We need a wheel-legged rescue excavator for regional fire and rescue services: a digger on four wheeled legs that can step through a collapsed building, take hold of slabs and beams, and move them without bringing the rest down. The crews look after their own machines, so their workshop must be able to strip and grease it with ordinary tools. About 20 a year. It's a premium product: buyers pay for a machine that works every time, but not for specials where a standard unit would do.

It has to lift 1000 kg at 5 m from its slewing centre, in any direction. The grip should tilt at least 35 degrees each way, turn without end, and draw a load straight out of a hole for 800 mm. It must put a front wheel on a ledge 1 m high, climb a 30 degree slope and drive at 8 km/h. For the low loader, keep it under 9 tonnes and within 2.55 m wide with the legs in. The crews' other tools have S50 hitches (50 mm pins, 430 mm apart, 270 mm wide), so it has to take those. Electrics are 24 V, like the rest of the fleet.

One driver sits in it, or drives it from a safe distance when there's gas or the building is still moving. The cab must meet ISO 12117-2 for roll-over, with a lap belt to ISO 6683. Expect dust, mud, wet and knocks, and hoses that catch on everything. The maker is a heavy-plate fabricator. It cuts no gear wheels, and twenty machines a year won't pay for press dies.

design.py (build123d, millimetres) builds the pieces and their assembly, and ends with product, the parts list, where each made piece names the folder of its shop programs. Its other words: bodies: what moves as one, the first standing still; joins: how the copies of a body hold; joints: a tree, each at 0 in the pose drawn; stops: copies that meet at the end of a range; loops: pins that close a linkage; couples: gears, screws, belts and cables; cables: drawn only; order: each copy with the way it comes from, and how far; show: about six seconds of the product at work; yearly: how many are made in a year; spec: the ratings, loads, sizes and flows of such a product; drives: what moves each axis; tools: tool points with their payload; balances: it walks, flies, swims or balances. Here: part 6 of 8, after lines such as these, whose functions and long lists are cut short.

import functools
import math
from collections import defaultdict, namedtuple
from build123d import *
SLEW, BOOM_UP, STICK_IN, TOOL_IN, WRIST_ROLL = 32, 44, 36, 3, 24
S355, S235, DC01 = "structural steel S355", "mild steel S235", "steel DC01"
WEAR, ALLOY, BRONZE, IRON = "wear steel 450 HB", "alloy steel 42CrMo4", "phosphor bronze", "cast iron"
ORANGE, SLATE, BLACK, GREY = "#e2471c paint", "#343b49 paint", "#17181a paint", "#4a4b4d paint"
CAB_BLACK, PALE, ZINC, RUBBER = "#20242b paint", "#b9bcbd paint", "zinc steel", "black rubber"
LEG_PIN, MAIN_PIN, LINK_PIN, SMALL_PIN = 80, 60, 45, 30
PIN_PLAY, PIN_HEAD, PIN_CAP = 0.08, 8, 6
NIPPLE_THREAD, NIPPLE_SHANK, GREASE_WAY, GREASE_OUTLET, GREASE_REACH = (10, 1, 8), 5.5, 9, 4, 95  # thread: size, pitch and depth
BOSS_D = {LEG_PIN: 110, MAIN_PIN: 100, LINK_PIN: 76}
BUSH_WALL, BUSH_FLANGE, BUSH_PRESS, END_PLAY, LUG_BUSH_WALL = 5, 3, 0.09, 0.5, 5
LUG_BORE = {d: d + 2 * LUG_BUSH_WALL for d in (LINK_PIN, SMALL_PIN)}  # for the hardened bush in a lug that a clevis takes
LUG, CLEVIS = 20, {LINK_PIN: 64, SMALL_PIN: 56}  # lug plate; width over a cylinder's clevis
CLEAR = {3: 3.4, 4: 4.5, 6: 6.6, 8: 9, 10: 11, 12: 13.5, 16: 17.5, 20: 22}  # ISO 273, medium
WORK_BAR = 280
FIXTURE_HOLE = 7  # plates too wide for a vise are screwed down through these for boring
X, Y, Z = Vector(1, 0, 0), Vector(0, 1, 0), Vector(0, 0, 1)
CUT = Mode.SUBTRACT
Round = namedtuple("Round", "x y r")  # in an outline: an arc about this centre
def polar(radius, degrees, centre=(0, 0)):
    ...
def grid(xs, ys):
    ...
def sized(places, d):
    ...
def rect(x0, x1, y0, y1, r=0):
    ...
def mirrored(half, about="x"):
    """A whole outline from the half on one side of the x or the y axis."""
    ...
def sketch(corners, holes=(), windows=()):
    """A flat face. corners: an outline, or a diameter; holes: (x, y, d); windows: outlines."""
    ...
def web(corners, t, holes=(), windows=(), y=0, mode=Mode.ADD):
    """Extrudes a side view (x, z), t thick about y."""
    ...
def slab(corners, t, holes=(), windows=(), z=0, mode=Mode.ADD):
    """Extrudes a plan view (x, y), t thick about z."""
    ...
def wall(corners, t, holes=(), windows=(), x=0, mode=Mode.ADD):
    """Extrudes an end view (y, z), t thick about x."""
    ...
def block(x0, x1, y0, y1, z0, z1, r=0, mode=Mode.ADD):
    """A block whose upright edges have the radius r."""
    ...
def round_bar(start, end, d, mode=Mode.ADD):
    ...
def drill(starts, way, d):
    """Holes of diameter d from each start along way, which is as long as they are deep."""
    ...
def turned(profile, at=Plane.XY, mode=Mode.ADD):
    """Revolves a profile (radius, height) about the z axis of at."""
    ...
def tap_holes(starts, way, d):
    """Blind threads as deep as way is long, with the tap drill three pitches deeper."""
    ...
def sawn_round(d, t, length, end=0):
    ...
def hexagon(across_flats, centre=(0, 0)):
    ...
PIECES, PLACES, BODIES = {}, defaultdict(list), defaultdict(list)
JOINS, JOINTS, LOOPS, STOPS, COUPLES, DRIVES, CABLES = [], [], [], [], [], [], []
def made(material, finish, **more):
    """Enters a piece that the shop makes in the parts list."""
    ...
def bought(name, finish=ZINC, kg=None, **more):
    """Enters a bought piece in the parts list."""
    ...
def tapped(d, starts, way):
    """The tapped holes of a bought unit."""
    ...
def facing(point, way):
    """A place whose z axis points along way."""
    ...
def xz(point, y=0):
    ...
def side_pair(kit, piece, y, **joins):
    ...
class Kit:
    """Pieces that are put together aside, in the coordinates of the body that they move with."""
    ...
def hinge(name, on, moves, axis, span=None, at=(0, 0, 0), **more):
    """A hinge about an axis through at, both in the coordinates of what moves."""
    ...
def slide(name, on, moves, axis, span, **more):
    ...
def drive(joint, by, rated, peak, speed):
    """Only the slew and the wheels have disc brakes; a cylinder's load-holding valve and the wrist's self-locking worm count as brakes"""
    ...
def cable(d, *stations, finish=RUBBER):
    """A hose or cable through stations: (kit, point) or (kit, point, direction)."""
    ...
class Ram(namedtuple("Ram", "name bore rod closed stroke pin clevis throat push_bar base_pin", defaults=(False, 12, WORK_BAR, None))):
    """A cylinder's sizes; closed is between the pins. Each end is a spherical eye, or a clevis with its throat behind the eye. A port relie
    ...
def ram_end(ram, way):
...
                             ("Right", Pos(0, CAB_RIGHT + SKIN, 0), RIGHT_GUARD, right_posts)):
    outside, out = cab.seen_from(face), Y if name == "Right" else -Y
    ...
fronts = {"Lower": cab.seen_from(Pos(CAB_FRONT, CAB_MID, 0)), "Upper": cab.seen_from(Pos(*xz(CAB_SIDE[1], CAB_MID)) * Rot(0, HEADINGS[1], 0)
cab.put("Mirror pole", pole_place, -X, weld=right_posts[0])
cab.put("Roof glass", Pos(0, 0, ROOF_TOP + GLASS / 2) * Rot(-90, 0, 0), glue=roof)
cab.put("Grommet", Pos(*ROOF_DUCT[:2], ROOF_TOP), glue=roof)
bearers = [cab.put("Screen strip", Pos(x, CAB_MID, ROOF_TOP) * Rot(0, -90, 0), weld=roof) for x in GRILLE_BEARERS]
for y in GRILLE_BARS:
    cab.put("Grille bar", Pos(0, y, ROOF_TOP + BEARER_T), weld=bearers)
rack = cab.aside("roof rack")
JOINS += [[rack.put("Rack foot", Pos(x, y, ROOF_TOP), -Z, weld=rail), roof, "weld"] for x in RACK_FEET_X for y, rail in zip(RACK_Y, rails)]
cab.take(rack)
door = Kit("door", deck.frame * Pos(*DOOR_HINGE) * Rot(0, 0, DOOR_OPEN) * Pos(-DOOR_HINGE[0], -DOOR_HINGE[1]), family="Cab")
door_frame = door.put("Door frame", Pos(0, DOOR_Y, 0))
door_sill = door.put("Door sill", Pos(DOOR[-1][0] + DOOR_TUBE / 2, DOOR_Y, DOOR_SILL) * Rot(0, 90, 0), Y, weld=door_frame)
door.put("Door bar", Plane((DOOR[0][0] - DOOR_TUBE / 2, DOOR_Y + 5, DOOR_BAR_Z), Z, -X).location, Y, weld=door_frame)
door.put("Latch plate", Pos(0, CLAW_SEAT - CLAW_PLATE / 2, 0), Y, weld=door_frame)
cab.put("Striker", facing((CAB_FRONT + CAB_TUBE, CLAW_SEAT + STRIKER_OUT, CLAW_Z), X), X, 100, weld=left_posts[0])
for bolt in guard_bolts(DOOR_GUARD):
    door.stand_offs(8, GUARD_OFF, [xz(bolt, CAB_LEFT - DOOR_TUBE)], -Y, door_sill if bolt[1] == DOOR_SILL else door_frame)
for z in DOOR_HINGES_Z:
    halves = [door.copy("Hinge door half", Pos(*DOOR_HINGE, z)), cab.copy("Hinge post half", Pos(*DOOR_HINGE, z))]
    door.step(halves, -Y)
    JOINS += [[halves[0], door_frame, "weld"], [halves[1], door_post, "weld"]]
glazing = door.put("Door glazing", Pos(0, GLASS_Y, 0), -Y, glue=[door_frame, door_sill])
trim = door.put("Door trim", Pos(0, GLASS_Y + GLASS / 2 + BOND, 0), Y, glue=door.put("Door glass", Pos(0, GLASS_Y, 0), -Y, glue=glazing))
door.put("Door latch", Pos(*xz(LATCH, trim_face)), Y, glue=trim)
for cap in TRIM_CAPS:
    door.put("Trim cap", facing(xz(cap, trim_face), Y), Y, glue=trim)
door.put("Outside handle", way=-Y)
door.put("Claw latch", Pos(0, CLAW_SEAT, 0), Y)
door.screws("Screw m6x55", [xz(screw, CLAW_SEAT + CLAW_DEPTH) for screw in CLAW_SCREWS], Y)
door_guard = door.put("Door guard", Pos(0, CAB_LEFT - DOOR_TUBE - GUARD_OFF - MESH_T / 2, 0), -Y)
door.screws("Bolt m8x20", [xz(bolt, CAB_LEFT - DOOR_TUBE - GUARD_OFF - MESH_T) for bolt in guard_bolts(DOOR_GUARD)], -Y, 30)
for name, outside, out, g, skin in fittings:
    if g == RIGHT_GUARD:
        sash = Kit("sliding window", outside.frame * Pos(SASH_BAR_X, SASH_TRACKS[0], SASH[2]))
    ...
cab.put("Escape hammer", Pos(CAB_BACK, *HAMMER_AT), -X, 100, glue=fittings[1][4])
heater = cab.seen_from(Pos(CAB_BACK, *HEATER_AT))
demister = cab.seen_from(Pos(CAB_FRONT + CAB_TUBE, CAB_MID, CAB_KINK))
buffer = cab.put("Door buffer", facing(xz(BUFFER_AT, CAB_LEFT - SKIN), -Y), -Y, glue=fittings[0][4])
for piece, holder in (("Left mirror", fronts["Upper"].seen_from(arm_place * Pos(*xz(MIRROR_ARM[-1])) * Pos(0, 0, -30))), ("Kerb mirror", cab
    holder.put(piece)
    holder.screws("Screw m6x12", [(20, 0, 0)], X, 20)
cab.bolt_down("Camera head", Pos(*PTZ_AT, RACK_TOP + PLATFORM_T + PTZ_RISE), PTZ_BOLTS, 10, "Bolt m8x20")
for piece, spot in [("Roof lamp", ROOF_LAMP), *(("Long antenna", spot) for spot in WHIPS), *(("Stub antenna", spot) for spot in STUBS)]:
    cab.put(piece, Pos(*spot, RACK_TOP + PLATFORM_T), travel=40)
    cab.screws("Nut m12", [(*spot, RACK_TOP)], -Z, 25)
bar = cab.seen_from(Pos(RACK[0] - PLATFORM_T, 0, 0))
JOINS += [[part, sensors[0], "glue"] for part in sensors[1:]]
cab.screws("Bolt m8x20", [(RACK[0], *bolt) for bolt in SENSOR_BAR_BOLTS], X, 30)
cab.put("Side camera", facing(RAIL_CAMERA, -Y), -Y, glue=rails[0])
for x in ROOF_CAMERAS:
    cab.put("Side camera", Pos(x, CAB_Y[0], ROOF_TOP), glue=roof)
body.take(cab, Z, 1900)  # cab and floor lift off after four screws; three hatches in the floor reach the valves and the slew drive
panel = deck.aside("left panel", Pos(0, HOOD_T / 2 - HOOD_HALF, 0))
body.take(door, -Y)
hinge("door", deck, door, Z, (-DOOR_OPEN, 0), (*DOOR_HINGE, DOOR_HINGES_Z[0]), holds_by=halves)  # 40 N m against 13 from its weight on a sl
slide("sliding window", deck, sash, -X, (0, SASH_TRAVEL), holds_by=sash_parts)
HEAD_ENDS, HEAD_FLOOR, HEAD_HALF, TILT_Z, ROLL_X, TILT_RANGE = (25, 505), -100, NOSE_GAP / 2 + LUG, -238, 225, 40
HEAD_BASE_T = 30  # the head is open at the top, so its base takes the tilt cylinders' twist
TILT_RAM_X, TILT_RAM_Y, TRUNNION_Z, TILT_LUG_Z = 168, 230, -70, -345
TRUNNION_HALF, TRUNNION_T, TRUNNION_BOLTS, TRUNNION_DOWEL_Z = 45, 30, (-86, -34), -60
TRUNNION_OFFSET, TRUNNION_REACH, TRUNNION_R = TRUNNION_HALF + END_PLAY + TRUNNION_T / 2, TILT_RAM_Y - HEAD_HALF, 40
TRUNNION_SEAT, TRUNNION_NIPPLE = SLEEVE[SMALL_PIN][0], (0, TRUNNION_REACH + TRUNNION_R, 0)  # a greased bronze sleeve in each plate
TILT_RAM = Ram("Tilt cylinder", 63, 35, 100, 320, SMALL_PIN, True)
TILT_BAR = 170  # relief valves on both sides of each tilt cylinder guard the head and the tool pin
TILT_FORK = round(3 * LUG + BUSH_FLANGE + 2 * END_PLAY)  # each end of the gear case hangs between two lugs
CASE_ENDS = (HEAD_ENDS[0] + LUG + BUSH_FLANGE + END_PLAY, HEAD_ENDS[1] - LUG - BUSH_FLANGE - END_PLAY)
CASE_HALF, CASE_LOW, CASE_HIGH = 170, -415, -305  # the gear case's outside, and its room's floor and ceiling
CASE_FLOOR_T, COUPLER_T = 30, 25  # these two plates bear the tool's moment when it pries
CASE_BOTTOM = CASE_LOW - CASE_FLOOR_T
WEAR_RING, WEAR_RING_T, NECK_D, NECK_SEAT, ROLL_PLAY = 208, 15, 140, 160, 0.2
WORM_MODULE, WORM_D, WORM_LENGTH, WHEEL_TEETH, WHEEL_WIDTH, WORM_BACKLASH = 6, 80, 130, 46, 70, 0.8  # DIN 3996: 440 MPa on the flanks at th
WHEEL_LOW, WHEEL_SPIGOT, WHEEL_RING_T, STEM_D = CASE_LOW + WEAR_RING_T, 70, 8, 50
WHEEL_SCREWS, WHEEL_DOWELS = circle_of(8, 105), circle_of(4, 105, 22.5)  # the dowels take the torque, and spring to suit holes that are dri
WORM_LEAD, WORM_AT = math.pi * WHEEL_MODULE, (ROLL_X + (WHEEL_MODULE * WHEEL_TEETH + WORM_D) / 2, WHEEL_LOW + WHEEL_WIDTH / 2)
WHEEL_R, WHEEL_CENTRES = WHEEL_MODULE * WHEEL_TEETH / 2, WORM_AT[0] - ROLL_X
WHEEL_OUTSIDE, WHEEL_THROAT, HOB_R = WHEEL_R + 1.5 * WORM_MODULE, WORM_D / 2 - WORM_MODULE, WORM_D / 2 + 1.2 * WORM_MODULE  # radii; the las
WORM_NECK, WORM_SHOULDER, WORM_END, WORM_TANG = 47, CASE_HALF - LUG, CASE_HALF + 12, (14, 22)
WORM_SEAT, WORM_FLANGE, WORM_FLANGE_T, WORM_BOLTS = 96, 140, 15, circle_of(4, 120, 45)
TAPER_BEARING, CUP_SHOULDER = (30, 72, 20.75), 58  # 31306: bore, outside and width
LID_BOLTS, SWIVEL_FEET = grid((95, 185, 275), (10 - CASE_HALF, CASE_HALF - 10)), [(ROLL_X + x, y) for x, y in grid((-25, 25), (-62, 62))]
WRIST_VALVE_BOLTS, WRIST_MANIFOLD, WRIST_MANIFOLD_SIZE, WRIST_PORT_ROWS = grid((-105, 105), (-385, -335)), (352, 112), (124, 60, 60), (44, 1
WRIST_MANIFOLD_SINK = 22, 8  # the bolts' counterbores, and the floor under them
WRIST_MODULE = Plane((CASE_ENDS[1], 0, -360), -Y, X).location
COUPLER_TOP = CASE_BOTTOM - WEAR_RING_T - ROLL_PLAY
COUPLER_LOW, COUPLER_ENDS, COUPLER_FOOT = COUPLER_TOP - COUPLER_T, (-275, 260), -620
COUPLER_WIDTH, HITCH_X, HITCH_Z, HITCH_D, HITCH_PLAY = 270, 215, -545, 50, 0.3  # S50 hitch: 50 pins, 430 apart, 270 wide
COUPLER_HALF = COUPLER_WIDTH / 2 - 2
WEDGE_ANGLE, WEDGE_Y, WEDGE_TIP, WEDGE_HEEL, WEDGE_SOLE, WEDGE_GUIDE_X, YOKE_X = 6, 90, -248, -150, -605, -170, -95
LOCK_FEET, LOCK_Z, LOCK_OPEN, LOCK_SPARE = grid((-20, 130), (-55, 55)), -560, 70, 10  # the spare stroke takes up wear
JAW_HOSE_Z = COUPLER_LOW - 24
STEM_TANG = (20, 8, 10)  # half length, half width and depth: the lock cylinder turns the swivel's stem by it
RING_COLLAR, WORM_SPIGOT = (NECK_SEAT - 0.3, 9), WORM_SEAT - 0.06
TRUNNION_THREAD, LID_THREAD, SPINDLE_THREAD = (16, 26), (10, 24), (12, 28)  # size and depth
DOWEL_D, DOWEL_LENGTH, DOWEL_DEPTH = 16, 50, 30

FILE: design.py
@made(S355, GREY)
def make_head_side():
    x = TILT_RAM_X + TRUNNION_OFFSET
    with BuildPart() as p:
        web([(HEAD_ENDS[0], HEAD_FLOOR), (HEAD_ENDS[1], HEAD_FLOOR), (HEAD_ENDS[1], -60, 40), Round(*HEAD_PIN, 60), Round(0, 0, 68)], LUG,
            holes=[*sized([(0, 0), HEAD_PIN], LINK_PIN), *sized(grid([x], TRUNNION_BOLTS), CLEAR[TRUNNION_THREAD[0]]), (x, TRUNNION_DOWEL_Z, DOWEL_D)])
    return p.part


@made(S355, GREY)
def make_head_base():
    with BuildPart() as p:
        slab(rect(*HEAD_ENDS, -HEAD_HALF, HEAD_HALF), HEAD_BASE_T, windows=[rect(320, 420, -60, 60, 25)])
    return p.part


@made(S355, GREY)
def make_tilt_lug():
    with BuildPart() as p:
        wall([(-80, HEAD_FLOOR - HEAD_BASE_T), (80, HEAD_FLOOR - HEAD_BASE_T), Round(0, TILT_Z, 45)], LUG, holes=[(0, TILT_Z, LINK_PIN)])
    return p.part


def trunnion_blank(stock=0):
    """stock: left on the root for milling."""
    with BuildPart() as p:
        wall([*[(-stock, 56), (-stock, -44)] * (stock > 0), (0, -44), Round(TRUNNION_REACH, 0, TRUNNION_R), (0, 56)], TRUNNION_T, holes=[(TRUNNION_REACH, 0, TRUNNION_SEAT)])
    return p.part


@made(S355, GREY)
def make_welded_trunnion_plate():
    """Its root lies on y = 0."""
    with BuildPart() as p:
        add(trunnion_blank())
        drill([TRUNNION_NIPPLE], -Y * TRUNNION_R, NIPPLE_THREAD[0])
    return p.part


@made(S355, GREY)
def make_trunnion_plate():
    """Its root lies on y = 0. Bolted and dowelled, so that the cylinder comes out."""
    with BuildPart() as p:
        add(make_welded_trunnion_plate())
        tap_holes([(0, 0, z - TRUNNION_Z) for z in TRUNNION_BOLTS], Y * TRUNNION_THREAD[1], TRUNNION_THREAD[0])
        drill([(0, 0, TRUNNION_DOWEL_Z - TRUNNION_Z)], Y * DOWEL_DEPTH, DOWEL_D)
    return p.part


TILT_CYLINDER = TILT_RAM.label() + f", both sides relieved at {TILT_BAR} bar, on hardened trunnions"


@bought(TILT_CYLINDER, BLACK, 9)
def make_tilt_cylinder_barrel():
    r, floor = TILT_RAM.radius, -30 - TILT_RAM.stroke - TILT_RAM.piston
    with BuildPart() as p:
        turned([(0, floor - 22), (r, floor - 22), (r, 30), (0, 30)], Plane.YZ)
        wall(rect(-TRUNNION_HALF, TRUNNION_HALF, -44, 44, 14), 56)
        round_bar((0, -TRUNNION_HALF - TRUNNION_T, 0), (0, TRUNNION_HALF + TRUNNION_T, 0), SMALL_PIN - PIN_PLAY)
        wall(rect(-42, 58, -38, 38, 12), 70, x=floor - 57)  # load-holding valve
        slab(hexagon(27, (floor - 62, -8)), 92)  # its cartridges
        for screw in grid((-16, 16), (-20, 20)):
            slab(hexagon(13, screw), 98)
        turned([(0, floor), (TILT_RAM.bore / 2, floor), (TILT_RAM.bore / 2, -30), (TILT_RAM.rod / 2 + 0.1, -30), (TILT_RAM.rod / 2 + 0.1, 30), (0, 30)], Plane.YZ, CUT)
    return p.part


@bought(TILT_CYLINDER, "chrome", 5)
def make_tilt_cylinder_rod():
    back, bore = -30 - TILT_RAM.stroke - TILT_RAM.piston - TILT_RAM.closed, TILT_RAM.bore / 2 - 0.1
    with BuildPart() as p:
        ram_end(TILT_RAM, -1)
        turned([(0, back), (bore, back), (bore, back + TILT_RAM.piston), (TILT_RAM.rod / 2, back + TILT_RAM.piston), (TILT_RAM.rod / 2, -TILT_RAM.eye - 16), (0, -TILT_RAM.eye - 16)], Plane.YZ)
    return p.part


@made(S355, GREY)
def make_gear_case_floor():
    with BuildPart() as p:
        slab(rect(CASE_ENDS[0] + LUG, CASE_ENDS[1] - LUG, LUG - CASE_HALF, CASE_HALF - LUG), CASE_FLOOR_T, holes=[(ROLL_X, 0, NECK_SEAT)])
    return p.part


def gear_case_side_blank():
    with BuildPart() as p:
        web(rect(CASE_ENDS[0] + LUG, CASE_ENDS[1] - LUG, CASE_BOTTOM, CASE_HIGH), LUG, holes=[(*WORM_AT, WORM_SEAT), *((WORM_AT[0] + x, WORM_AT[1] + z, 10) for x, z in WORM_BOLTS)])
    return p.part


@made(S355, GREY)
def make_gear_case_side():
    with BuildPart() as p:
        add(gear_case_side_blank())
        tap_holes([(x, 0, CASE_HIGH) for x, y in LID_BOLTS if y > 0], -Z * LID_THREAD[1], LID_THREAD[0])
    return p.part


def gear_case_end(holes):
    with BuildPart() as p:
        wall(mirrored([(CASE_HALF, CASE_BOTTOM), (CASE_HALF, CASE_HIGH + LUG, 15), (70, CASE_HIGH + LUG + 10, 40), Round(0, TILT_Z, 55)], "y"), LUG, holes=[(0, TILT_Z, LINK_PIN + 2 * BUSH_WALL), *holes])
    return p.part


@made(S355, GREY)
def make_gear_case_back():
    return gear_case_end(sized(WRIST_VALVE_BOLTS, 8))


@made(S355, GREY)
def make_gear_case_front():
    return gear_case_end([(x, WRIST_MODULE.position.Z + y, 6) for x, y in MODULE_FEET])


@made(S355, GREY)
def make_gear_case_lid():
    with BuildPart() as p:
        slab(rect(CASE_ENDS[0] + LUG + END_PLAY, CASE_ENDS[1] - LUG - END_PLAY, -CASE_HALF, CASE_HALF, 3), LUG,
             holes=[(ROLL_X, 0, STEM_D + 6), *sized(LID_BOLTS, CLEAR[10]), *sized(SWIVEL_FEET + grid([WRIST_MANIFOLD[0] + x for x in MANIFOLD_FEET], (-WRIST_MANIFOLD[1], WRIST_MANIFOLD[1])), 8)])
    return p.part


@made(S355, GREY)
def make_tilt_cylinder_lug():
    with BuildPart() as p:
        wall([(CASE_HALF, CASE_LOW - LUG), (210, CASE_LOW - 5, 40), Round(TILT_RAM_Y, TILT_LUG_Z, SMALL_LUG_R), (CASE_HALF, -335)], LUG, holes=[(TILT_RAM_Y, TILT_LUG_Z, LUG_BORE[SMALL_PIN])])
    return p.part


@made(BRONZE, "bronze")
def make_wear_ring():
    """Its collar, below z = 0, sits in the gear case's floor."""
    bore, seat, deep = NECK_D / 2, RING_COLLAR[0] / 2, RING_COLLAR[1]
    with BuildPart() as p:
        turned([(bore, -deep), (seat - 1, -deep), (seat, 1 - deep), (seat, 0), (WEAR_RING / 2, 0), (WEAR_RING / 2, WEAR_RING_T), (bore + 1, WEAR_RING_T), (bore, WEAR_RING_T - 1)])
    return p.part


NECK_LENGTH = WHEEL_LOW - COUPLER_TOP
SPINDLE = [(50, -COUPLER_T), (50, 0), (NECK_D / 2 - 0.06, 0), (NECK_D / 2 - 0.06, NECK_LENGTH - 1), (NECK_D / 2 - 1, NECK_LENGTH), (WHEEL_SPIGOT / 2 - 0.03, NECK_LENGTH), (WHEEL_SPIGOT / 2 - 0.03, NECK_LENGTH + 19), (WHEEL_SPIGOT / 2 - 1, NECK_LENGTH + 20)]


@made(S355, "steel")
def make_wrist_spindle():
    with BuildPart() as p:
        turned([(STEM_D / 2, -COUPLER_T), *SPINDLE, (STEM_D / 2 + 1, NECK_LENGTH + 20), (STEM_D / 2, NECK_LENGTH + 19)])
        tap_holes([(*screw, NECK_LENGTH) for screw in WHEEL_SCREWS], -Z * SPINDLE_THREAD[1], SPINDLE_THREAD[0])
        drill([(*spot, NECK_LENGTH) for spot in WHEEL_DOWELS], -Z * DOWEL_DEPTH, DOWEL_D)
    return p.part


def hobbed_flank(r, z, hand):
    """Degrees from a tooth gap's middle to its flank, at the radius r and z off the wheel's middle: as far as the hob's thread reaches while it rolls through."""
    reach = []
    for step in range(-150, 151):
        turn = math.radians(step / 5)
        inward = WHEEL_CENTRES - r * math.cos(turn)
        on_hob = math.hypot(inward, z)
        if on_hob < HOB_R + 1e-6:
            flank = WORM_LEAD / 4 + WORM_BACKLASH / 2 - (on_hob - WORM_D / 2) * math.tan(math.radians(20)) + hand * WORM_LEAD * math.atan2(z, inward) / math.tau
            reach.append(turn + (flank - r * math.sin(turn)) / WHEEL_R)
    return hand * math.degrees(max(reach))


def wheel_section(z):
    """The teeth at z off the wheel's middle, before the throat is turned."""
    root = WHEEL_CENTRES - math.sqrt(HOB_R**2 - z**2)
    radii = [root + share * (WHEEL_OUTSIDE - root) for share in (0.06, 0.45, 1)]
    falling, rising = ([(r, hobbed_flank(r, z, hand)) for r in radii[::hand]] for hand in (-1, 1))
    floor, pitch = (root, (falling[-1][1] + rising[0][1]) / 2), 360 / WHEEL_TEETH
    edges = []
    for k in range(WHEEL_TEETH):
        at = lambda point, on=0: (*polar(point[0], point[1] + (k + on + 0.5) * pitch), z)
        edges += [Edge.make_three_point_arc(*map(at, arc)) for arc in (falling, (falling[-1], floor, rising[0]), rising)] + [Edge.make_line(at(rising[-1]), at(falling[0], 1))]
    return Wire(edges)


@bought(f"throated worm wheel, module {WORM_MODULE} x {WHEEL_TEETH}, for a right-hand one-start worm of {WORM_D}; centrifugally cast CuSn12Ni, bored and drilled to order", "bronze", material=BRONZE)
def make_worm_wheel():
    """Cut with a hob of the worm's own size, so that each flank touches the worm along a line."""
    teeth = Solid.make_loft([wheel_section(WHEEL_WIDTH * k / 6) for k in range(-3, 4)])
    with BuildPart() as p:
        with Locations((0, 0, WHEEL_WIDTH / 2)):
            add(teeth)
            Torus(WHEEL_CENTRES, WHEEL_THROAT, mode=CUT)
        turned([(0, 0), (WHEEL_SPIGOT / 2 + 1, 0), (WHEEL_SPIGOT / 2, 1), (WHEEL_SPIGOT / 2, WHEEL_WIDTH), (0, WHEEL_WIDTH)], mode=CUT)
        drill([(*screw, 0) for screw in WHEEL_SCREWS], Z * WHEEL_WIDTH, CLEAR[12])
        drill([(*spot, 0) for spot in WHEEL_DOWELS], Z * WHEEL_WIDTH, DOWEL_D)
    return p.part


@made(S355, "steel")
def make_wheel_clamp_ring():  # keeps the screws' heads off the bronze, and the dowels in
    with BuildPart() as p:
        slab(NECK_D, WHEEL_RING_T, holes=[(0, 0, WHEEL_SPIGOT), *sized(WHEEL_SCREWS, CLEAR[12])], z=WHEEL_RING_T / 2)
    return p.part


WORM_TIP, WORM_ROOT = WORM_D / 2 + WORM_MODULE, WORM_D / 2 - 1.2 * WORM_MODULE
WORM_GAP = WORM_LEAD / 2 - 2 * (WORM_D / 2 - WORM_ROOT) * math.tan(math.radians(20))  # at the root
WORM_JOURNAL = TAPER_BEARING[0] + 0.012  # m5


@made(ALLOY, "steel")
def make_worm():
    """Along z, one right-hand start; a groove faces +x at its middle, and the motor drives the tang at +z."""
    r, half, flank = WORM_JOURNAL / 2, WORM_LENGTH / 2, (WORM_TIP + 0.5 - WORM_ROOT) * math.tan(math.radians(20))
    groove = Plane.XZ * sketch(mirrored([(WORM_ROOT, WORM_GAP / 2), (WORM_TIP + 0.5, WORM_GAP / 2 + flank)]))
    turn = Solid.sweep(groove, Edge.make_helix(WORM_LEAD, WORM_LEAD, WORM_ROOT), is_frenet=True)
    with BuildPart() as p:
        turned([(0, -WORM_END), (r - 1, -WORM_END), (r, 1 - WORM_END), (r, -WORM_SHOULDER), (WORM_NECK / 2, -WORM_SHOULDER), (WORM_NECK / 2, -half - 4), (WORM_TIP, -half), (WORM_TIP, half), (WORM_NECK / 2, half + 4),
                (WORM_NECK / 2, WORM_SHOULDER), (r, WORM_SHOULDER), (r, WORM_END + WORM_TANG[1] - 1), (r - 1, WORM_END + WORM_TANG[1]), (0, WORM_END + WORM_TANG[1])])
        for k in range(-4, 4):
            add(Pos(0, 0, k * WORM_LEAD) * turn, mode=CUT)
        for hand in (-1, 1):
            block(-20, 20, *sorted((hand * WORM_TANG[0] / 2, hand * 20)), WORM_END, WORM_END + WORM_TANG[1], mode=CUT)
    return p.part


WORM_HOUSING_FLOOR = TAPER_BEARING[2] - LUG


@made(S355, GREY)
def make_worm_bearing():
    """Its spigot, below z = 0, sits in the gear case's side, and holds the cup of a tapered roller bearing."""
    cup, spigot = TAPER_BEARING[1] / 2, WORM_SPIGOT / 2
    with BuildPart() as p:
        turned([(cup + 1, -LUG), (spigot - 1, -LUG), (spigot, 1 - LUG), (spigot, 0), (WORM_FLANGE / 2, 0), (WORM_FLANGE / 2, WORM_FLANGE_T),
                (CUP_SHOULDER / 2, WORM_FLANGE_T), (CUP_SHOULDER / 2, WORM_HOUSING_FLOOR), (cup, WORM_HOUSING_FLOOR), (cup, 1 - LUG)])
        drill([(*bolt, 0) for bolt in WORM_BOLTS], Z * WORM_FLANGE_T, CLEAR[10])
    return p.part


THRUST_BEARING = "tapered roller bearing 31306, 30 x 72 x 20.75, steep angle, C 58 kN"


@bought(THRUST_BEARING, "steel", 0.25, material="bearing steel 100Cr6")
def make_worm_bearing_cone():  # with its rollers
    r = TAPER_BEARING[0] / 2
    with BuildPart() as p:
        turned([(r, 1), (r + 1, 0), (25, 0), (31.5, 7), (26.5, 19), (r, 19)])
    return p.part


@bought(THRUST_BEARING, "steel", 0.14, material="bearing steel 100Cr6")
def make_worm_bearing_cup():
    r, width = TAPER_BEARING[1] / 2, TAPER_BEARING[2]
    with BuildPart() as p:
        turned([(31.7, width - 14), (r, width - 14), (r, width - 1), (r - 1, width), (25.85, width)])
    return p.part


@made(S235, BLACK)
def make_worm_cover():
    """Grease from its nipple passes the bearing to the mesh, and leaves by the wear rings."""
    with BuildPart() as p:
        slab(WORM_FLANGE, 10, holes=[*sized(WORM_BOLTS, CLEAR[10]), (0, 0, NIPPLE_THREAD[0])], z=5)
    return p.part


ROLL_MOTOR = "orbital motor 160 cm3, 160 bar, 340 N m, slotted hollow shaft, with drain port and cross-port relief set to 140 bar"


@bought(ROLL_MOTOR, GREY, 5)
def make_roll_motor():
    with BuildPart() as p:
        turned([(22.1, 0), (WORM_FLANGE / 2, 0), (WORM_FLANGE / 2, 10), (40, 10), (40, 60), (42, 64), (42, 150, 6), (0, 150), (0, 112), (34, 112), (34, 80), (22.1, 80)])
        drill([(*bolt, 0) for bolt in WORM_BOLTS], Z * 10, CLEAR[10])
    return p.part


@bought(ROLL_MOTOR, "steel", 1.5)
def make_roll_rotor():
    with BuildPart() as p:
        turned([(0, 1), (22, 1), (22, 80.2), (33, 80.2), (33, 111.8), (0, 111.8)])
        block(-16, 16, -WORM_TANG[0] / 2 - 0.02, WORM_TANG[0] / 2 + 0.02, 0, 21, mode=CUT)
    return p.part


SWIVEL = "swivel, 6 oil passages 280 bar, with 4-way slip ring and absolute encoder"


@bought(SWIVEL, ZINC, 4)
def make_swivel_body():
    with BuildPart() as p:
        block(-40, 40, -75, 75, 0, 10, 8)
        block(-40, 40, -48, 48, 10, 85, 8)
        drill([(0, 0, 0)], Z * 72.2, STEM_D + 0.2)
        drill([(x - ROLL_X, y, 0) for x, y in SWIVEL_FEET], Z * 10, CLEAR[8])
    return p.part


@bought(SWIVEL, "steel", 3)
def make_swivel_stem():
    with BuildPart() as p:
        low = COUPLER_LOW - CASE_HIGH - LUG
        turned([(0, low), (STEM_D / 2 - 1, low), (STEM_D / 2 - 0.05, low + 2), (STEM_D / 2 - 0.05, 72), (0, 72)])
        block(-STEM_TANG[0], STEM_TANG[0], -STEM_TANG[1], STEM_TANG[1], low - STEM_TANG[2], low)
    return p.part


@bought("wrist valve block, 4 proportional sections, 24 V 0.8 A coils, 280 bar", GREY, 9)
def make_wrist_valve():
    with BuildPart() as p:
        wall(rect(-122, 122, -405, -315, 8), 12, holes=sized(WRIST_VALVE_BOLTS, CLEAR[8]), x=-6)
        block(-92, -12, -88, 88, -405, -315, 6)
        for y in range(-66, 67, 44):
            round_bar((-62, y, -315), (-62, y, -288), 36)
    return p.part


@bought("hydraulic manifold, 8 ports G3/8 in, 6 ports G3/8 out", ZINC, 2.8)
def make_wrist_manifold():
    x, y, z = WRIST_MANIFOLD_SIZE
    with BuildPart() as p:
        slab(rect(-x / 2, x / 2, -y / 2, y / 2, 4), z, holes=[(foot, 0, CLEAR[8]) for foot in MANIFOLD_FEET], z=z / 2)
        drill([(foot, 0, WRIST_MANIFOLD_SINK[1]) for foot in MANIFOLD_FEET], Z * z, WRIST_MANIFOLD_SINK[0])
    return p.part


@made(S355, GREY)
def make_coupler_top():
    with BuildPart() as p:
        slab(rect(*COUPLER_ENDS, -COUPLER_HALF, COUPLER_HALF), COUPLER_T, holes=[(0, 0, 2 * SPINDLE[0][0]), *sized(LOCK_FEET, 10)])
    return p.part


@made(S355, GREY)
def make_coupler_side():
    """A hook that opens forward takes the tool's front pin; the rear pin then swings up into its seat."""
    r, roof, (back, front) = HITCH_D / 2 + HITCH_PLAY, HITCH_Z + HITCH_D / 2, COUPLER_ENDS
    seat = [(back, HITCH_Z - 10, 10), (-HITCH_X - r, HITCH_Z - 10, 4), (-HITCH_X - r, roof, r), (r - HITCH_X, roof, r), (r - HITCH_X, HITCH_Z - 2), (r - HITCH_X + 12, COUPLER_FOOT, 6)]
    hook = [(HITCH_X + 32, COUPLER_FOOT, 30), (HITCH_X + 32, HITCH_Z - r, 6), (HITCH_X - r, HITCH_Z - r, r), (HITCH_X - r, HITCH_Z + r, r), (front, HITCH_Z + r, 10)]
    with BuildPart() as p:
        web([(back, COUPLER_LOW), *seat, *hook, (front, COUPLER_LOW)], LUG)
    return p.part


def wedge_top(x):
    """The height of a wedge's slope, which touches the rear pin from below."""
    slope = math.radians(WEDGE_ANGLE)
    return HITCH_Z - HITCH_D / 2 / math.cos(slope) + (x + HITCH_X) * math.tan(slope)


@made(S355, GREY)
def make_wedge_guide():  # with a window for the jaws' hoses, and one for the key
    half, way = COUPLER_HALF - LUG, LUG / 2 + END_PLAY
    with BuildPart() as p:
        wall(rect(-half, half, COUPLER_FOOT, COUPLER_LOW), LUG, holes=[(0, LOCK_Z, 30)],
             windows=[rect(-40, 40, JAW_HOSE_Z - 20, JAW_HOSE_Z + 12, 12), *(rect(y - way, y + way, WEDGE_SOLE - 0.05, HITCH_Z - 12) for y in (-WEDGE_Y, WEDGE_Y))])
    return p.part


@made(WEAR, "steel")
def make_lock_wedge():
    """Too flat to be pushed back by the pin. It lies in the guide, and its heel bears up against the coupler's top."""
    heel_top, end = COUPLER_LOW - 0.1, YOKE_X + LUG / 2
    with BuildPart() as p:
        web([(WEDGE_TIP, WEDGE_SOLE, 4), (end, WEDGE_SOLE, 4), (end, heel_top, 4), (end - 40, heel_top, 4), (WEDGE_HEEL, wedge_top(WEDGE_HEEL), 8), (WEDGE_TIP, wedge_top(WEDGE_TIP), 8)], LUG)
    return p.part


@made(S355, "steel")
def make_lock_yoke():
    half = WEDGE_Y - LUG / 2
    with BuildPart() as p:
        wall(rect(-half, half, LOCK_Z - 38, LOCK_Z + 38), LUG, holes=[(0, LOCK_Z, CLEAR[12])])
    return p.part


LOCK_BORE, LOCK_ROD, LOCK_BAR = 40, 25, 100  # it locks with 12.6 kN and its spring, and draws with 21.4 kN: dry wedges at a friction of 0.3 let go at 11 kN
LOCK = f"hitch lock cylinder {LOCK_BORE}/{LOCK_ROD} x {LOCK_OPEN + LOCK_SPARE}, {WORK_BAR} bar, with a valve that reduces the locking side to {LOCK_BAR} bar, closing spring, check valve, end switch and tool oil couplings"
LOCK_AXIS, LOCK_PISTON = Plane((0, 0, LOCK_Z), Y, X), (25, 45)


@bought(LOCK, ZINC, 8)
def make_lock_cylinder():
    near, far = LOCK_PISTON[0] - LOCK_SPARE, LOCK_PISTON[1] + LOCK_OPEN
    with BuildPart() as p:
        slab(rect(-40, 150, -68, 68, 8), 12, holes=sized(LOCK_FEET, CLEAR[10]), z=COUPLER_LOW - 6)
        block(-10, 150, -36, 36, LOCK_Z - 34, COUPLER_LOW - 12, 6)
        web(hexagon(22, (85, LOCK_Z + 45)), 32, y=52)  # reducing valve
        block(-STEM_TANG[0] - 1, STEM_TANG[0] + 1, -STEM_TANG[1] - 0.05, STEM_TANG[1] + 0.05, COUPLER_LOW - STEM_TANG[2] - 1, COUPLER_LOW, mode=CUT)
        turned([(0, -10), (LOCK_ROD / 2 + 0.1, -10), (LOCK_ROD / 2 + 0.1, near), (LOCK_BORE / 2, near), (LOCK_BORE / 2, far), (0, far)], LOCK_AXIS, CUT)
    return p.part


@bought(LOCK, "chrome", 0.6, threads=tapped(12, [(YOKE_X + LUG / 2, 0, LOCK_Z)], X * 25))
def make_lock_rod():
    tip, (near, far) = YOKE_X + LUG / 2, LOCK_PISTON
    with BuildPart() as p:
        turned([(0, tip + 25), (6, tip + 25), (6, tip), (LOCK_ROD / 2, tip), (LOCK_ROD / 2, near), (LOCK_BORE / 2 - 0.1, near), (LOCK_BORE / 2 - 0.1, far), (0, far)], LOCK_AXIS)
    return p.part


def trunnion_bearing(kit, plate, way):
    kit.put(f"Sleeve {SMALL_PIN}", Plane((-TRUNNION_T / 2, TRUNNION_REACH, 0), Y, X).location, way, TRUNNION_T + 10, press=plate)
    kit.screws("Grease nipple", [TRUNNION_NIPPLE], Y, 20)


head.family = "Wrist"
base = head.put("Head base", Pos(0, 0, HEAD_FLOOR - HEAD_BASE_T / 2))
head_sides = side_pair(head, "Head side", HEAD_HALF - LUG / 2, weld=base)
tilt_forks = [(Vector(x, 0, 0) - out * (TILT_FORK / 2), out) for x, out in zip(HEAD_ENDS, (-X, X))]
tilt_lugs = [[head.put("Tilt lug", Pos(middle + out * (hand * (TILT_FORK - LUG) / 2)), -Z, weld=base) for hand in (-1, 1)] for middle, out in tilt_forks]
trunnion_plate = lambda hand, end: Pos(TILT_RAM_X + end * TRUNNION_OFFSET, hand * HEAD_HALF, TRUNNION_Z) * Rot(0, 0, 90 - 90 * hand)
for hand, side in zip((-1, 1), head_sides):
    trunnion_bearing(head.seen_from(trunnion_plate(hand, -1)), head.put("Welded trunnion plate", trunnion_plate(hand, -1), hand * Y, weld=side), hand * X)

case = Kit("wrist case", head.frame, family="Wrist")
floor = case.put("Gear case floor", Pos(0, 0, CASE_LOW - CASE_FLOOR_T / 2))
case_sides = side_pair(case, "Gear case side", CASE_HALF - LUG / 2, weld=floor)
ram_lugs = [case.put("Tilt cylinder lug", Pos(TILT_RAM_X, 0, 0) * Rot(0, 0, 90 - 90 * hand), hand * Y, weld=side) for hand, side in zip((-1, 1), case_sides)]
case_ends = [case.put(piece, Pos(Vector(x, 0, 0) - out * (LUG / 2)), out, weld=[floor, *case_sides]) for piece, x, out in zip(("Gear case back", "Gear case front"), CASE_ENDS, (-X, X))]
for end, x, out in zip(case_ends, CASE_ENDS, (-X, X)):
    case.put(f"Bush {LINK_PIN}x{LUG}", facing((x, 0, TILT_Z), out), out, press=end)
for hand, lug in zip((-1, 1), ram_lugs):
    case.lug_bush(SMALL_PIN, (TILT_RAM_X, hand * TILT_RAM_Y, TILT_LUG_Z), X, lug)
for z, out in ((CASE_LOW, Z), (CASE_BOTTOM, -Z)):
    case.put("Wear ring", facing((ROLL_X, 0, z), out), out)

coupler = Kit("coupler and tool", case.frame * Pos(ROLL_X, 0, 0) * Rot(0, 0, -WRIST_ROLL), family="Tool")
lock = Kit("lock rod", coupler.frame)
top = coupler.put("Coupler top", Pos(0, 0, COUPLER_TOP - COUPLER_T / 2))
side_pair(coupler, "Coupler side", COUPLER_HALF - LUG / 2, weld=[top, coupler.put("Wedge guide", Pos(WEDGE_GUIDE_X, 0, 0), -Z, weld=top)])
spindle = coupler.put("Wrist spindle", Pos(0, 0, COUPLER_TOP), weld=top)
side_pair(lock, "Lock wedge", WEDGE_Y, weld=lock.put("Lock yoke", Pos(YOKE_X, 0, 0)))
coupler.steps.append({"group": lock.name, "steps": lock.steps})
coupler.path(["@" + lock.name], X * (LOCK_OPEN + 30), -Z * 200)
lock_parts = [coupler.copy("Lock cylinder"), lock.copy("Lock rod")]
coupler.step(lock_parts, -Z)
coupler.screws("Screw m10x30", [(*foot, COUPLER_LOW - 12) for foot in LOCK_FEET], -Z)
coupler.seen_as(lock).screws("Screw m12x35", [(YOKE_X - LUG / 2, 0, LOCK_Z)], -X, 200)
case.take(coupler, -Z)
turning = case.seen_as(coupler)
wheel = turning.put("Worm wheel", Pos(0, 0, WHEEL_LOW))
for spot in WHEEL_DOWELS:
    turning.put(f"Dowel {DOWEL_D}x{DOWEL_LENGTH}", Pos(*spot, WHEEL_LOW - DOWEL_DEPTH), travel=110, press=spindle)
turning.put("Wheel clamp ring", Pos(0, 0, WHEEL_LOW + WHEEL_WIDTH))
turning.screws("Screw m12x100", [(*screw, WHEEL_LOW + WHEEL_WIDTH + WHEEL_RING_T) for screw in WHEEL_SCREWS], Z, 120)
worm = Kit("worm", case.frame * Plane(xz(WORM_AT), -X, -Y).location * Rot(0, 0, -WRIST_ROLL * WHEEL_TEETH))
worm_copy = worm.copy("Worm")
case.step([worm_copy], -Y, 380, lead=WORM_LEAD, at=worm.at(0, 0, 0))

for out in (Y, -Y):
    bearing = case.seen_from(Plane(xz(WORM_AT, out.Y * CASE_HALF), -X, out).location)
    rings = [worm.copy("Worm bearing cone", facing(Z * (-out.Y * WORM_SHOULDER), Z * -out.Y)), bearing.copy("Worm bearing cup", Pos(0, 0, -LUG))]
    bearing.step(rings, Z, 100)
    JOINS.append([rings[0], worm_copy, "press"])
    bearing.put("Worm bearing", travel=100)
    outside = bearing.seen_from(Pos(0, 0, WORM_FLANGE_T))
    if out == Y:
        outside.put("Worm cover")
        outside.screws("Grease nipple", [(0, 0, 10)], Z, 20)
    else:
        roll_motor = [outside.copy("Roll motor"), worm.copy("Roll rotor", Pos(0, 0, CASE_HALF + WORM_FLANGE_T))]
        outside.step(roll_motor, Z)
    outside.screws("Screw m10x40", [(*bolt, 10) for bolt in WORM_BOLTS], Z)
case.bolt_down("Gear case lid", Pos(0, 0, CASE_HIGH + LUG / 2), LID_BOLTS, LUG / 2, "Screw m10x40")
swivel = [case.copy("Swivel body", Pos(ROLL_X, 0, CASE_HIGH + LUG)), coupler.copy("Swivel stem", Pos(0, 0, CASE_HIGH + LUG))]
case.step(swivel, Z)
case.screws("Bolt m8x20", [(*foot, CASE_HIGH + LUG + 10) for foot in SWIVEL_FEET], Z)
case.put("Wrist valve", Pos(CASE_ENDS[0], 0, 0), -X)
case.screws("Bolt m8x20", [(CASE_ENDS[0] - 12, *bolt) for bolt in WRIST_VALVE_BOLTS], -X)
wrist_module = driver_module(case, "wrist module", WRIST_MODULE)

tilt_rams = []
for hand in (-1, 1):
    name = "near" if hand > 0 else "far"
    tilt_rams.append(cylinder(head, f"tilt {name}", TILT_RAM, head, (TILT_RAM_X, hand * TILT_RAM_Y, TRUNNION_Z), case, (TILT_RAM_X, hand * TILT_RAM_Y, TILT_LUG_Z), X, Y, 400))
    bearing = head.aside(f"{name} trunnion plate", trunnion_plate(hand, 1))
    plate = bearing.put("Trunnion plate")
    trunnion_bearing(bearing, plate, X)
    head.take(bearing, X, 300)
    inside = lambda z: (TILT_RAM_X + TRUNNION_OFFSET, hand * NOSE_GAP / 2, z)
    head.put(f"Dowel {DOWEL_D}x{DOWEL_LENGTH}", facing(inside(TRUNNION_DOWEL_Z), hand * Y), -hand * Y, 55, press=plate)
    head.screws("Screw m16x40", [inside(z) for z in TRUNNION_BOLTS], -hand * Y, 55)
head.take(case, -Z)
for (middle, out), lugs in zip(tilt_forks, tilt_lugs):
    head.pin(head, LINK_PIN, TILT_FORK, middle + Z * TILT_Z, out, lugs[1], Z, [Y * 400])
for hand in (-1, 1):
    fitter = head.seen_as(case).seen_from(Pos(WRIST_MANIFOLD[0], hand * WRIST_MANIFOLD[1], CASE_HIGH + LUG))
    fitter.put("Wrist manifold", way=hand * Y)
    fitter.screws("Bolt m8x20", [(x, 0, WRIST_MANIFOLD_SINK[1]) for x in MANIFOLD_FEET], Z, 82, lambda at: [hand * Y * 200])
for fitted in tilt_rams:
    head.pin(fitted.rod, SMALL_PIN, CLEVIS[SMALL_PIN], (0, 0, 0), -Y, flat=-X)
machine.take(head, head.way((1, 0, -1)))
for point in ((0, 0), HEAD_PIN):
    machine.pin(head, LINK_PIN, 2 * HEAD_HALF, xz(point), Y, head_sides[1])
hinge("wrist tilt", head, case, X, (-TILT_RANGE, TILT_RANGE), (ROLL_X, 0, TILT_Z))
hinge("wrist roll", case, coupler, Z, at=(0, 0, COUPLER_TOP))
hinge("worm", case, worm, Z)
slide("tool lock", coupler, lock, X, (0, LOCK_OPEN))
COUPLES.append({"follows": "worm", "drive": "wrist roll", "ratio": WHEEL_TEETH, "between": [worm_copy, wheel]})
tilt_peak = (TILT_RAM.push + TILT_RAM.pull) * TILT_BAR / WORK_BAR * TILT_RAM_Y / 1000  # one cylinder pushes while the other pulls
drive("wrist tilt", tilt_rams[1].names, 0.8 * tilt_peak, tilt_peak, 16)
drive("wrist roll", roll_motor, 5000, 6400, 51)  # 297 N m at the relief's 140 bar x 46 x 0.47
drive("tool lock", lock_parts, LOCK_BAR / 10 * math.pi / 4 * LOCK_BORE**2, WORK_BAR / 10 * math.pi / 4 * (LOCK_BORE**2 - LOCK_ROD**2), 60)  # rated: locking; peak: drawing

# ======================================================================== grapple, in the coupler's coordinates
TOOL_TOP, TOOL_HALF, TOOL_GAP, TOOL_SKIN = -630, 160, 280, 10
TOOL_BOX, TOOL_BOX_Z, PAD_AT, TOOL_PAD_BOLTS = 322, (-960, -800), (160, -882), grid((-88, 88), (-38, 38))
JAW_PIVOT, JAW_LEVER, JAW_KNUCKLE, JAW_RAM_BASE, JAW_RAM_Y, FINGER_Y, JAW_RANGE = (100, -1115), (185, 30), (175, -70), (-130, -700), 48, 105, (-7, 55)
JAW_RAM = Ram("Jaw cylinder", 63, 35, 395, 190, SMALL_PIN, True)


@made(S355, BLACK)
def make_tool_ear():
    with BuildPart() as p:
        web(mirrored([(290, TOOL_TOP), Round(HITCH_X, HITCH_Z, 58), (110, HITCH_Z + 20, 60)], "y"), LUG, holes=sized([(-HITCH_X, HITCH_Z), (HITCH_X, HITCH_Z)], HITCH_D))
    return p.part


@made(S355, "steel")
def make_hitch_pin():
    return sawn_round(HITCH_D, 0, COUPLER_WIDTH + 2 * LUG + 10)


@made(S355, BLACK)
def make_tool_top():
    with BuildPart() as p:
        slab(rect(-295, 295, -TOOL_HALF - 12, TOOL_HALF + 12, 30), LUG)
    return p.part


@made(WEAR, BLACK)
def make_tool_cheek():
    x, z = JAW_PIVOT
    with BuildPart() as p:
        web([*mirrored([(200, TOOL_TOP - LUG), (195, -790, 40), (x + 50, -870, 60), Round(x, z, 50), (x - 48, -1050, 15)], "y")], LUG,
            holes=[*sized([(-x, z), (x, z)], LINK_PIN), *sized(grid((-JAW_RAM_BASE[0], JAW_RAM_BASE[0]), JAW_RAM_BASE[1:]), 36), *sized(grid((-110, 110), [-880]), FIXTURE_HOLE)],
            windows=[rect(-55, 55, -1012, -925, 15), rect(-62, 62, -895, -690, 25)])
    return p.part


@made(S355, BLACK)
def make_jaw_cylinder_lug():
    x, z = JAW_RAM_BASE
    with BuildPart() as p:
        web([(x - 90, TOOL_TOP - LUG), Round(x, z, SMALL_LUG_R), (x + 33, TOOL_TOP - LUG)], LUG, holes=[(x, z, LUG_BORE[SMALL_PIN])])
    return p.part


@made(WEAR, BLACK)
def make_tool_box_side():
    low, high = TOOL_BOX_Z
    with BuildPart() as p:
        web(mirrored([(45, high - 110, 20), (62, high, 8), (TOOL_BOX, high, 5), (TOOL_BOX, low, 5)], "y"), TOOL_SKIN,
            holes=[(hand * PAD_AT[0] + x, PAD_AT[1] + z, 8) for hand in (-1, 1) for x, z in TOOL_PAD_BOLTS], windows=[rect(x - 11, x + 11, low + 25, high - 25, 10) for x in (-286, 286)])
    return p.part


@made(WEAR, BLACK)
def make_tool_box_end():
    low, high = TOOL_BOX_Z
    with BuildPart() as p:
        wall(rect(-TOOL_HALF, TOOL_HALF, low, high), TOOL_SKIN, windows=[rect(-92, 92, low + 24, high - 24, 12), *(rect(y - 12, y + 12, low + 25, high - 25, 10) for y in (-128, 128))])
    return p.part


@made(WEAR, GREY)
def make_tool_pad():
    with BuildPart() as p:
        web(rect(-102, 102, -54, 54, 10), 12, holes=sized(TOOL_PAD_BOLTS, CLEAR[8]), windows=[rect(-72, 72, z - 7, z + 7, 6) for z in (-17, 17)])
    return p.part


@made(WEAR, BLACK)
def make_finger():
    """From the jaw's pivot; its toothed edge faces -x."""
    teeth = [(-4, -170, 30), (-22, -196), (-12, -210), (-38, -232), (-30, -247), (-62, -272), (-55, -296, 6)]
    with BuildPart() as p:
        web([Round(0, 0, 54), (-22, -105, 80), *teeth, (20, -258, 80), (88, -135, 60), Round(*JAW_KNUCKLE, 40), (72, -58, 25)], LUG, holes=[(0, 0, BOSS_D[LINK_PIN]), (38, -100, 32), (22, -200, 26)])
    return p.part


@made(WEAR, BLACK)
def make_jaw_ear():
    with BuildPart() as p:
        web([Round(*JAW_KNUCKLE, 44), Round(*JAW_LEVER, 48)], LUG, holes=[(*JAW_LEVER, SMALL_PIN)])
    return p.part


@made(WEAR, BLACK)
def make_jaw_lever():
    with BuildPart() as p:
        web([Round(0, 0, 56), (140, -45, 60), Round(*JAW_LEVER, 32), (120, 20, 50)], LUG, holes=[(0, 0, BOSS_D[LINK_PIN]), (*JAW_LEVER, SMALL_PIN)])
    return p.part


@bought(JAW_RAM.label(), BLACK, JAW_RAM.barrel_kg())
def make_jaw_cylinder_barrel():
    return ram_barrel(JAW_RAM, -1)


@bought(JAW_RAM.label(), "chrome", JAW_RAM.rod_kg())
def make_jaw_cylinder_rod():
    return ram_rod(JAW_RAM)


tool = coupler.aside("grapple")
tool_top = tool.put("Tool top", Pos(0, 0, TOOL_TOP - LUG / 2))
ears = side_pair(tool, "Tool ear", (COUPLER_WIDTH + LUG) / 2, weld=tool_top)
for x in (-HITCH_X, HITCH_X):
    tool.put("Hitch pin", facing((x, -COUPLER_WIDTH / 2 - LUG - 5, HITCH_Z), Y), Y, weld=ears)
halves = {name: tool.seen_from(Rot(0, 0, turn)) for name, turn in (("front jaw", 0), ("rear jaw", 180))}
for half in halves.values():
    half.lug_bush(SMALL_PIN, xz(JAW_RAM_BASE, JAW_RAM_Y), Y, half.put("Jaw cylinder lug", Pos(0, JAW_RAM_Y, 0), -Z, weld=tool_top))
cheeks = side_pair(tool, "Tool cheek", (TOOL_GAP + LUG) / 2, weld=tool_top)
box_sides = [tool.put("Tool box side", Pos(0, hand * (TOOL_HALF + TOOL_SKIN / 2), 0), hand * Y, weld=cheek) for hand, cheek in zip((-1, 1), cheeks)]
for half in halves.values():
    half.put("Tool box end", Pos(TOOL_BOX - TOOL_SKIN / 2, 0, 0), X, weld=box_sides)
    for x in (-PAD_AT[0], PAD_AT[0]):
        half.put("Tool pad", Pos(x, TOOL_HALF + TOOL_SKIN + 6, PAD_AT[1]), Y)
        half.screws("Bolt m8x20", [(x + dx, TOOL_HALF + TOOL_SKIN + 12, PAD_AT[1] + dz) for dx, dz in TOOL_PAD_BOLTS], Y)
JAWS, jaws = {}, {}
for name, half in halves.items():
    jaw = Kit(name, half.frame * Pos(*xz(JAW_PIVOT)), family="Tool")
    tube = jaw.pivot_tube(LINK_PIN, TOOL_GAP, (0, 0, 0), Y, [])
    jaw.put("Jaw lever", Pos(0, JAW_RAM_Y, 0), Y, weld=tube)
    jaw_ears = [jaw.put("Jaw ear", Pos(0, hand * (FINGER_Y + LUG), 0), hand * Y, weld=finger) for hand, finger in zip((-1, 1), side_pair(jaw, "Finger", FINGER_Y, weld=tube))]
    jaw.bushes(tube, LINK_PIN, TOOL_GAP, (0, 0, 0), Y)
    JAWS[name] = fitted = cylinder(tool, name, JAW_RAM, half, xz(JAW_RAM_BASE, JAW_RAM_Y), jaw, xz(JAW_LEVER, JAW_RAM_Y), Y, (1, 0, -1), 700)
    along = Vector(xz(JAW_PIVOT)) + Vector(xz(JAW_LEVER)) - Vector(xz(JAW_RAM_BASE))
    tool.pin(fitted.barrel.aside(name, fitted.barrel.frame.inverse() * half.frame), SMALL_PIN, CLEVIS[SMALL_PIN], xz(JAW_RAM_BASE, JAW_RAM_Y), -Y, flat=along, onward=[-X * 300], head_onward=[-X * 300])
    jaws[name] = jaw, jaw_ears[1]
for (name, (jaw, ear)), cheek in zip(jaws.items(), cheeks[::-1]):
    half, fitted = halves[name], JAWS[name]
    half.take(jaw, -Z)
    tool.pin(half, LINK_PIN, TOOL_GAP + 2 * LUG, xz(JAW_PIVOT), Y, cheek)
    tool.pin(jaw, SMALL_PIN, 2 * FINGER_Y + 3 * LUG, xz(JAW_LEVER), Y, ear)
    hinge(name, coupler, jaw, -Y, JAW_RANGE)
    ram_drive(name, JAW_RAM, fitted, jaw, 25)
machine.steps.append({"group": tool.name, "steps": tool.steps})
unlocked = {name: [LOCK_OPEN * v for v in tool.way(X)] for name in BODIES[lock.body]}
machine.seen_as(tool).path(["@" + tool.name], X * 70, -Z * 200, turn={"at": tool.at(HITCH_X, 0, HITCH_Z), "axis": tool.way(-Y), "angle": 15}, aside=unlocked)

# ======================================================================== hoses and cables
DUSTY, GREEN = "#77777a plastic", "#86a372 plastic"
BRIDGE_Z = on_boom_back(BOOM_CLAMP).origin.Z + BOOM_FLANGE / 2 + 26
valve, engine, pilot, seat_place = deck.seen_from(MAIN_VALVE), deck.seen_from(ENGINE), deck.seen_from(PILOT_BLOCK), deck.seen_from(Pos(0, CAB_MID, 0))


def valve_port(section, x=30):
    return valve, (x, 36 * (section - 3.5), 120), Z


def socket(kit, place, k, sockets):
    return kit.seen_from(place), (44 * k - 22 * sockets + 22, -CASE[1] / 2 - 18, 26), -Y


def fuse_lead(x):
    """From the fuse box's underside, down behind the cab."""
    box = deck.seen_from(FUSE_BOX)
    return (box, (x, -CASE[1] / 2, 62), -Y), (box, (x, -215, 62), -Y)


def fuse_socket(k):
    box, (x, y, z), way = socket(deck, FUSE_BOX, k, 4)
    return (box, (x, y, z), way), (box, (x, y - 110, z), way)


def gland(module, k):
    """Outward through a module's gland, from where the sheath ends."""
    return [(module, (MODULE_GLANDS[k], y - MODULE[1] / 2, MODULE_GLAND_Z), -Y) for y in (MODULE_WALL + 3, -GLAND_LENGTH)]


def into(station):
    return (*station[:2], -station[2])


def backward(stations):
    return [into(station) if len(station) > 2 else station for station in stations[::-1]]


def through_bulkhead(y, z, way=X):
    return deck, (BULKHEAD_X + BAY_T / 2, y, z), way


def drain_port(y, z):
    """Into the drain block's front."""
    return deck.seen_from(DRAIN_BLOCK), (-25, y, z), X


def cooler_port(name):
    x, z = COOLER_PORTS[name]
    return deck, (x, BAFFLE_Y, z), Y


def ram_port(fitted, port, y=0, x=0):
    """On the outer face of a cylinder's valve block."""
    return fitted.barrel, (fitted.ram.floor + 50 + x, y, port * (fitted.ram.radius + 26)), -port * Z


def ram_side(fitted, port, hand, x=0):
    """On the side of a cylinder's valve block."""
    return fitted.barrel, (fitted.ram.floor + 50 + x, hand * 22, port * (fitted.ram.radius + 13)), -hand * Y


def beside(stations, hand, d, across=Z):
    """The stations of one hose of a pair."""
    return [(kit, tuple(Vector(point) + across * (hand * (d / 2 + 0.5))), *way) for kit, point, *way in stations]


def to_boom_foot(y, z):
    """Through the left tower and forward under the boom's foot."""
    lane = ARM_Y - y
    return [(deck, (lane - 560, -60, 1120)), (deck, (lane - 560, TOWER_OUT[0] + LUG / 2, z + 35), Y), (deck, (-470, lane, z), -X), (deck, (-690, lane, z), -X)]


# Along the arm: the wrist's cable, in one length to its module; the wrist's drain; two hoses to the tool cylinder; pressure and return for the wrist
OVER_THE_WRIST = [(inner, (MANIFOLD[0], -134, 700), X), (inner, (2200, -200, 560)), (head, (130, -150, 250)), (head, (430, -70, 110)), (head, (545, -55, -90)), (case, (522, -42, -225)), *backward(gland(wrist_module, 1))]
WRIST_DRAIN = [into(drain_port(25, 58)), (deck, (305, -195, 1015)), (deck, (-5, -160, 1080)), (deck, (-95, -180, 1105)), (deck, (-205, -135, 1165))]
for k in range(6):
    hand, rank = (1, k - 3) if k > 2 else (-1, 2 - k)
    y, wide = hand * (rank + 0.5) * HOSE_PITCH, hand * (134 + 27 * rank)
    start = [*fuse_socket(3), (deck, (470, -560, 1130)), (deck, (330, -270, 1050)), (deck, (130, -130, 1120)), (deck, (-150, -130, 1150))] if k == 0 else WRIST_DRAIN if k == 1 else [valve_port(3 + k // 2, 30 * (-1) ** (k + 1))]
    end = [(inner, (MANIFOLD[0] - 45, hand * MANIFOLD[1], TRAY_TOP + MANIFOLD_INLETS[rank]), X)] if k else OVER_THE_WRIST
    cable(HOSE if k else 12, *start, *to_boom_foot(y, 965), (boom, (145, y, -250)), (boom, (320, y, -292 + 8 * rank)), (boom, (500, y, -222)), (boom, (720, y, -135)), (boom, (1010, y, -118), X),
          (boom, (BOOM_HOSES_IN + 40, y, BOOM_FLOOR), (1, 0, 0.9)), (boom, (BOOM_HOSES_OUT + 20, y, 145), (1, 0, 0.6)), (boom, (1500, y, BRIDGE_Z + 18)), (boom, (BOOM_CLAMP, y, BRIDGE_Z), on_boom_back(BOOM_CLAMP).x_dir),
          (boom, (1990, wide, 172), (1, 0.1 * hand, 0.05)), (boom, (BOOM_LENGTH, wide, 168)), (stick, (127, wide, 67)), (stick, (207, wide, -85)), (stick, (325, wide, -159), X), (stick, (440, wide, -70)),
          (stick, xz(STICK_CLAMP, wide + hand * CLAMP_FOOT_T), Z), (stick, (560, wide, 372 - 12 * rank)), (inner, (1130, hand * (97 + 22 * rank), 608)), (inner, (1255, hand * max(104, 91 + 22 * rank), 644 if rank else 665), X),
          (inner, (1530, hand * (91 + 22 * rank), 600 + 28 * rank)), *end)
for hand, port in zip((-1, 1), TELESCOPE_PORTS):
    y = hand * 17
    cable(TRUNK_HOSE, valve_port(2, 30 * hand), *to_boom_foot(y, 995), (boom, (130, y, -178)), (boom, (310, y, -190)), (boom, (520, y, -125)), (boom, (950, y, -92), X),
          (boom, (BOOM_HOSES_IN, y, BOOM_FLOOR + 22), (1, 0, 0.6)), (boom, (BOOM_HOSES_OUT - 45, y, 120), (0.2, 0, 1)), (stick_ram.barrel, (500, y, -STICK_RAM.radius - 20), -X), (stick_ram.barrel, (STICK_RAM.floor + 85, y, -STICK_RAM.radius - 20), -X))
    # The telescope's hoses pass round the stick's pivot, so that folding the stick slackens them
    y, drop = hand * 12, 112 + 13 * hand
    cable(HOSE, valve_port(1, 30 * hand), *to_boom_foot(hand * 48, 995), (boom, (135, hand * 48, -205)), (boom, (315, hand * 48, -230)), (boom, (520, hand * 48, -150)), (boom, (950, hand * 48, -88), X),
          (boom, (BOOM_HOSES_IN + 10, hand * 48, BOOM_FLOOR + 30)), (boom, (1500, hand * 30, 0)), (boom, (BOOM_BOX_END - 30, y, 15), X), (stick, (88, y, 0), Z), (stick, (-60, y, 115), -X),
          (stick, (-320, y, drop), -X), (stick, (port, 0, STICK_BOTTOM + STICK_FLANGE / 2), Z), (telescope.barrel, (port - TELESCOPE_BASE[0], 0, -TELESCOPE_RAM.radius - 26), Z))
    cable(TRUNK_HOSE, valve_port(0, 30 * hand), (deck, (-330, -440 + 15 * hand, 1190)), (deck, (-160, -200 + 25 * hand, 1195)), (deck, (120 + 15 * hand, -50 - 15 * hand, 1170)), (deck, (235 + 15 * hand, 30, 1075)), (deck, (320 + 16 * hand, 120, 1060), Y),
          (deck, (350 + 16 * hand, 225, 1100)), ram_port(boom_ram, 1, 0, -16 * hand))
    cable(HOSE, (inner, (MANIFOLD[0], hand * 100, TRAY_TOP + MANIFOLD_HEIGHT), Z), (inner, (1665, hand * 102, 760), -X), (inner, (1500, hand * 110, 758), -X), ram_side(tool_ram, 1, hand))

# From the stick's manifolds over the wrist head to the wrist's manifolds
LID_TOP = CASE_HIGH + LUG
wrist_end = lambda end: WRIST_MANIFOLD[0] + end * WRIST_MANIFOLD_SIZE[0] / 2
for hand, count in ((1, 8), (-1, 4)):
    for k in range(count):
        column, row = k % 2, k // 2
        y, z, lane, sag = hand * (MANIFOLD[1] + (column - 0.5) * PORT_PITCH), TRAY_TOP + MANIFOLD_ROWS[row], hand * (140 + 30 * column), (0, 45, 150, 255)[row]
        cable(16, (inner, (MANIFOLD[0] + 45, y, z), X), (inner, (1860, y, z), X), (inner, (2070, lane, 620 - 30 * row - 0.5 * sag)), (inner, (2280, lane, 540 - sag - 14 * column), X),
              (head, (-30, lane, 232 - 28 * row)), (head, (130, lane, 215 - 32 * row)), (head, (340 - 10 * row, lane + hand * 6, 115 - 30 * row)), (head, (480 - 42 * row, lane + hand * 35, -70)),
              (case, (440 - 38 * row, hand * (228 + 12 * column), -205 - 30 * column)),
              (case, (WRIST_MANIFOLD[0] + (1.5 - row) * PORT_PITCH, hand * (WRIST_MANIFOLD[1] + WRIST_MANIFOLD_SIZE[1] / 2), LID_TOP + WRIST_PORT_ROWS[column]), -hand * Y), finish=DUSTY)
    fitted, rear_port = tilt_rams[hand > 0], lambda y, row: (case, (wrist_end(-1), hand * (WRIST_MANIFOLD[1] + y * PORT_PITCH / 2), LID_TOP + WRIST_PORT_ROWS[row]), -X)
    cable(12, rear_port(1, 1), (case, (255, hand * 190, -250)), (head, (310, hand * 250, -60)), (fitted.barrel, (-200, 100, 20)), (fitted.barrel, (-355, 140, 22)), (fitted.barrel, (-435, 58, 22), -Y))
    cable(18, rear_port(1, 0), (case, (255, hand * 175, -215)), (head, (275, hand * 235, -60)), (fitted.barrel, (-200, 78, 0)), (fitted.barrel, (-360, 125, 0)), (fitted.barrel, (-435, 58, 0), -Y), finish=GREEN)
    for k, z in enumerate(WRIST_PORT_ROWS):
        cable(16, rear_port(-1, k), (case, (170, hand * 115, LID_TOP + z + 8)), (case, (45, hand * 140, LID_TOP + z + 8)), (case, (-30 + 22 * k, hand * 150, -305)), (case, (-25 + 30 * k, hand * 88, -345), -hand * Y), finish=DUSTY)
    cable(12, (case, (22, hand * 70, -315), Z), (case, (50, hand * 98, -255)), (case, (130, hand * 80, -240)), (case, (ROLL_X - 40, hand * 30, -235), X), finish=DUSTY)  # jaws
    cable(12, (case, (24, hand * 88, -365), hand * Y), (case, (22, hand * 150, -315), Z), (case, (60, hand * 125, -262)), (case, (125, hand * 55, -260)), (case, (ROLL_X - 40, hand * 22, -258), X), finish=DUSTY)  # hitch lock
    # The roll motor's hoses and the coils' cable stay above the gear case's floor, out of the turning coupler's way
    cable(HOSE, (case, (-10 + 15 * hand, -88, -385), -Y), (case, (50, -245, -390 + 14 * hand)), (case, (200, -305, -385 + 14 * hand), X), (case, (WORM_AT[0] - 42, -290 - 14 * hand, WORM_AT[1]), X))
cable(8, (case, (WORM_AT[0], -255, WORM_AT[1] + 42), Z), (case, (455, -205, -255)), (case, (462, -150, -245)), (case, (wrist_end(1), -128, LID_TOP + WRIST_PORT_ROWS[0]), -X))  # the roll motor's drain
cable(10, *gland(wrist_module, 0), (case, (512, 68, -245)), (case, (470, 82, -260), -X), (case, (400, 68, -250), -X), (case, (160, 64, -250), -X), (case, (60, 80, -260), -X), (case, (-13.5, 66, -288), -Z))
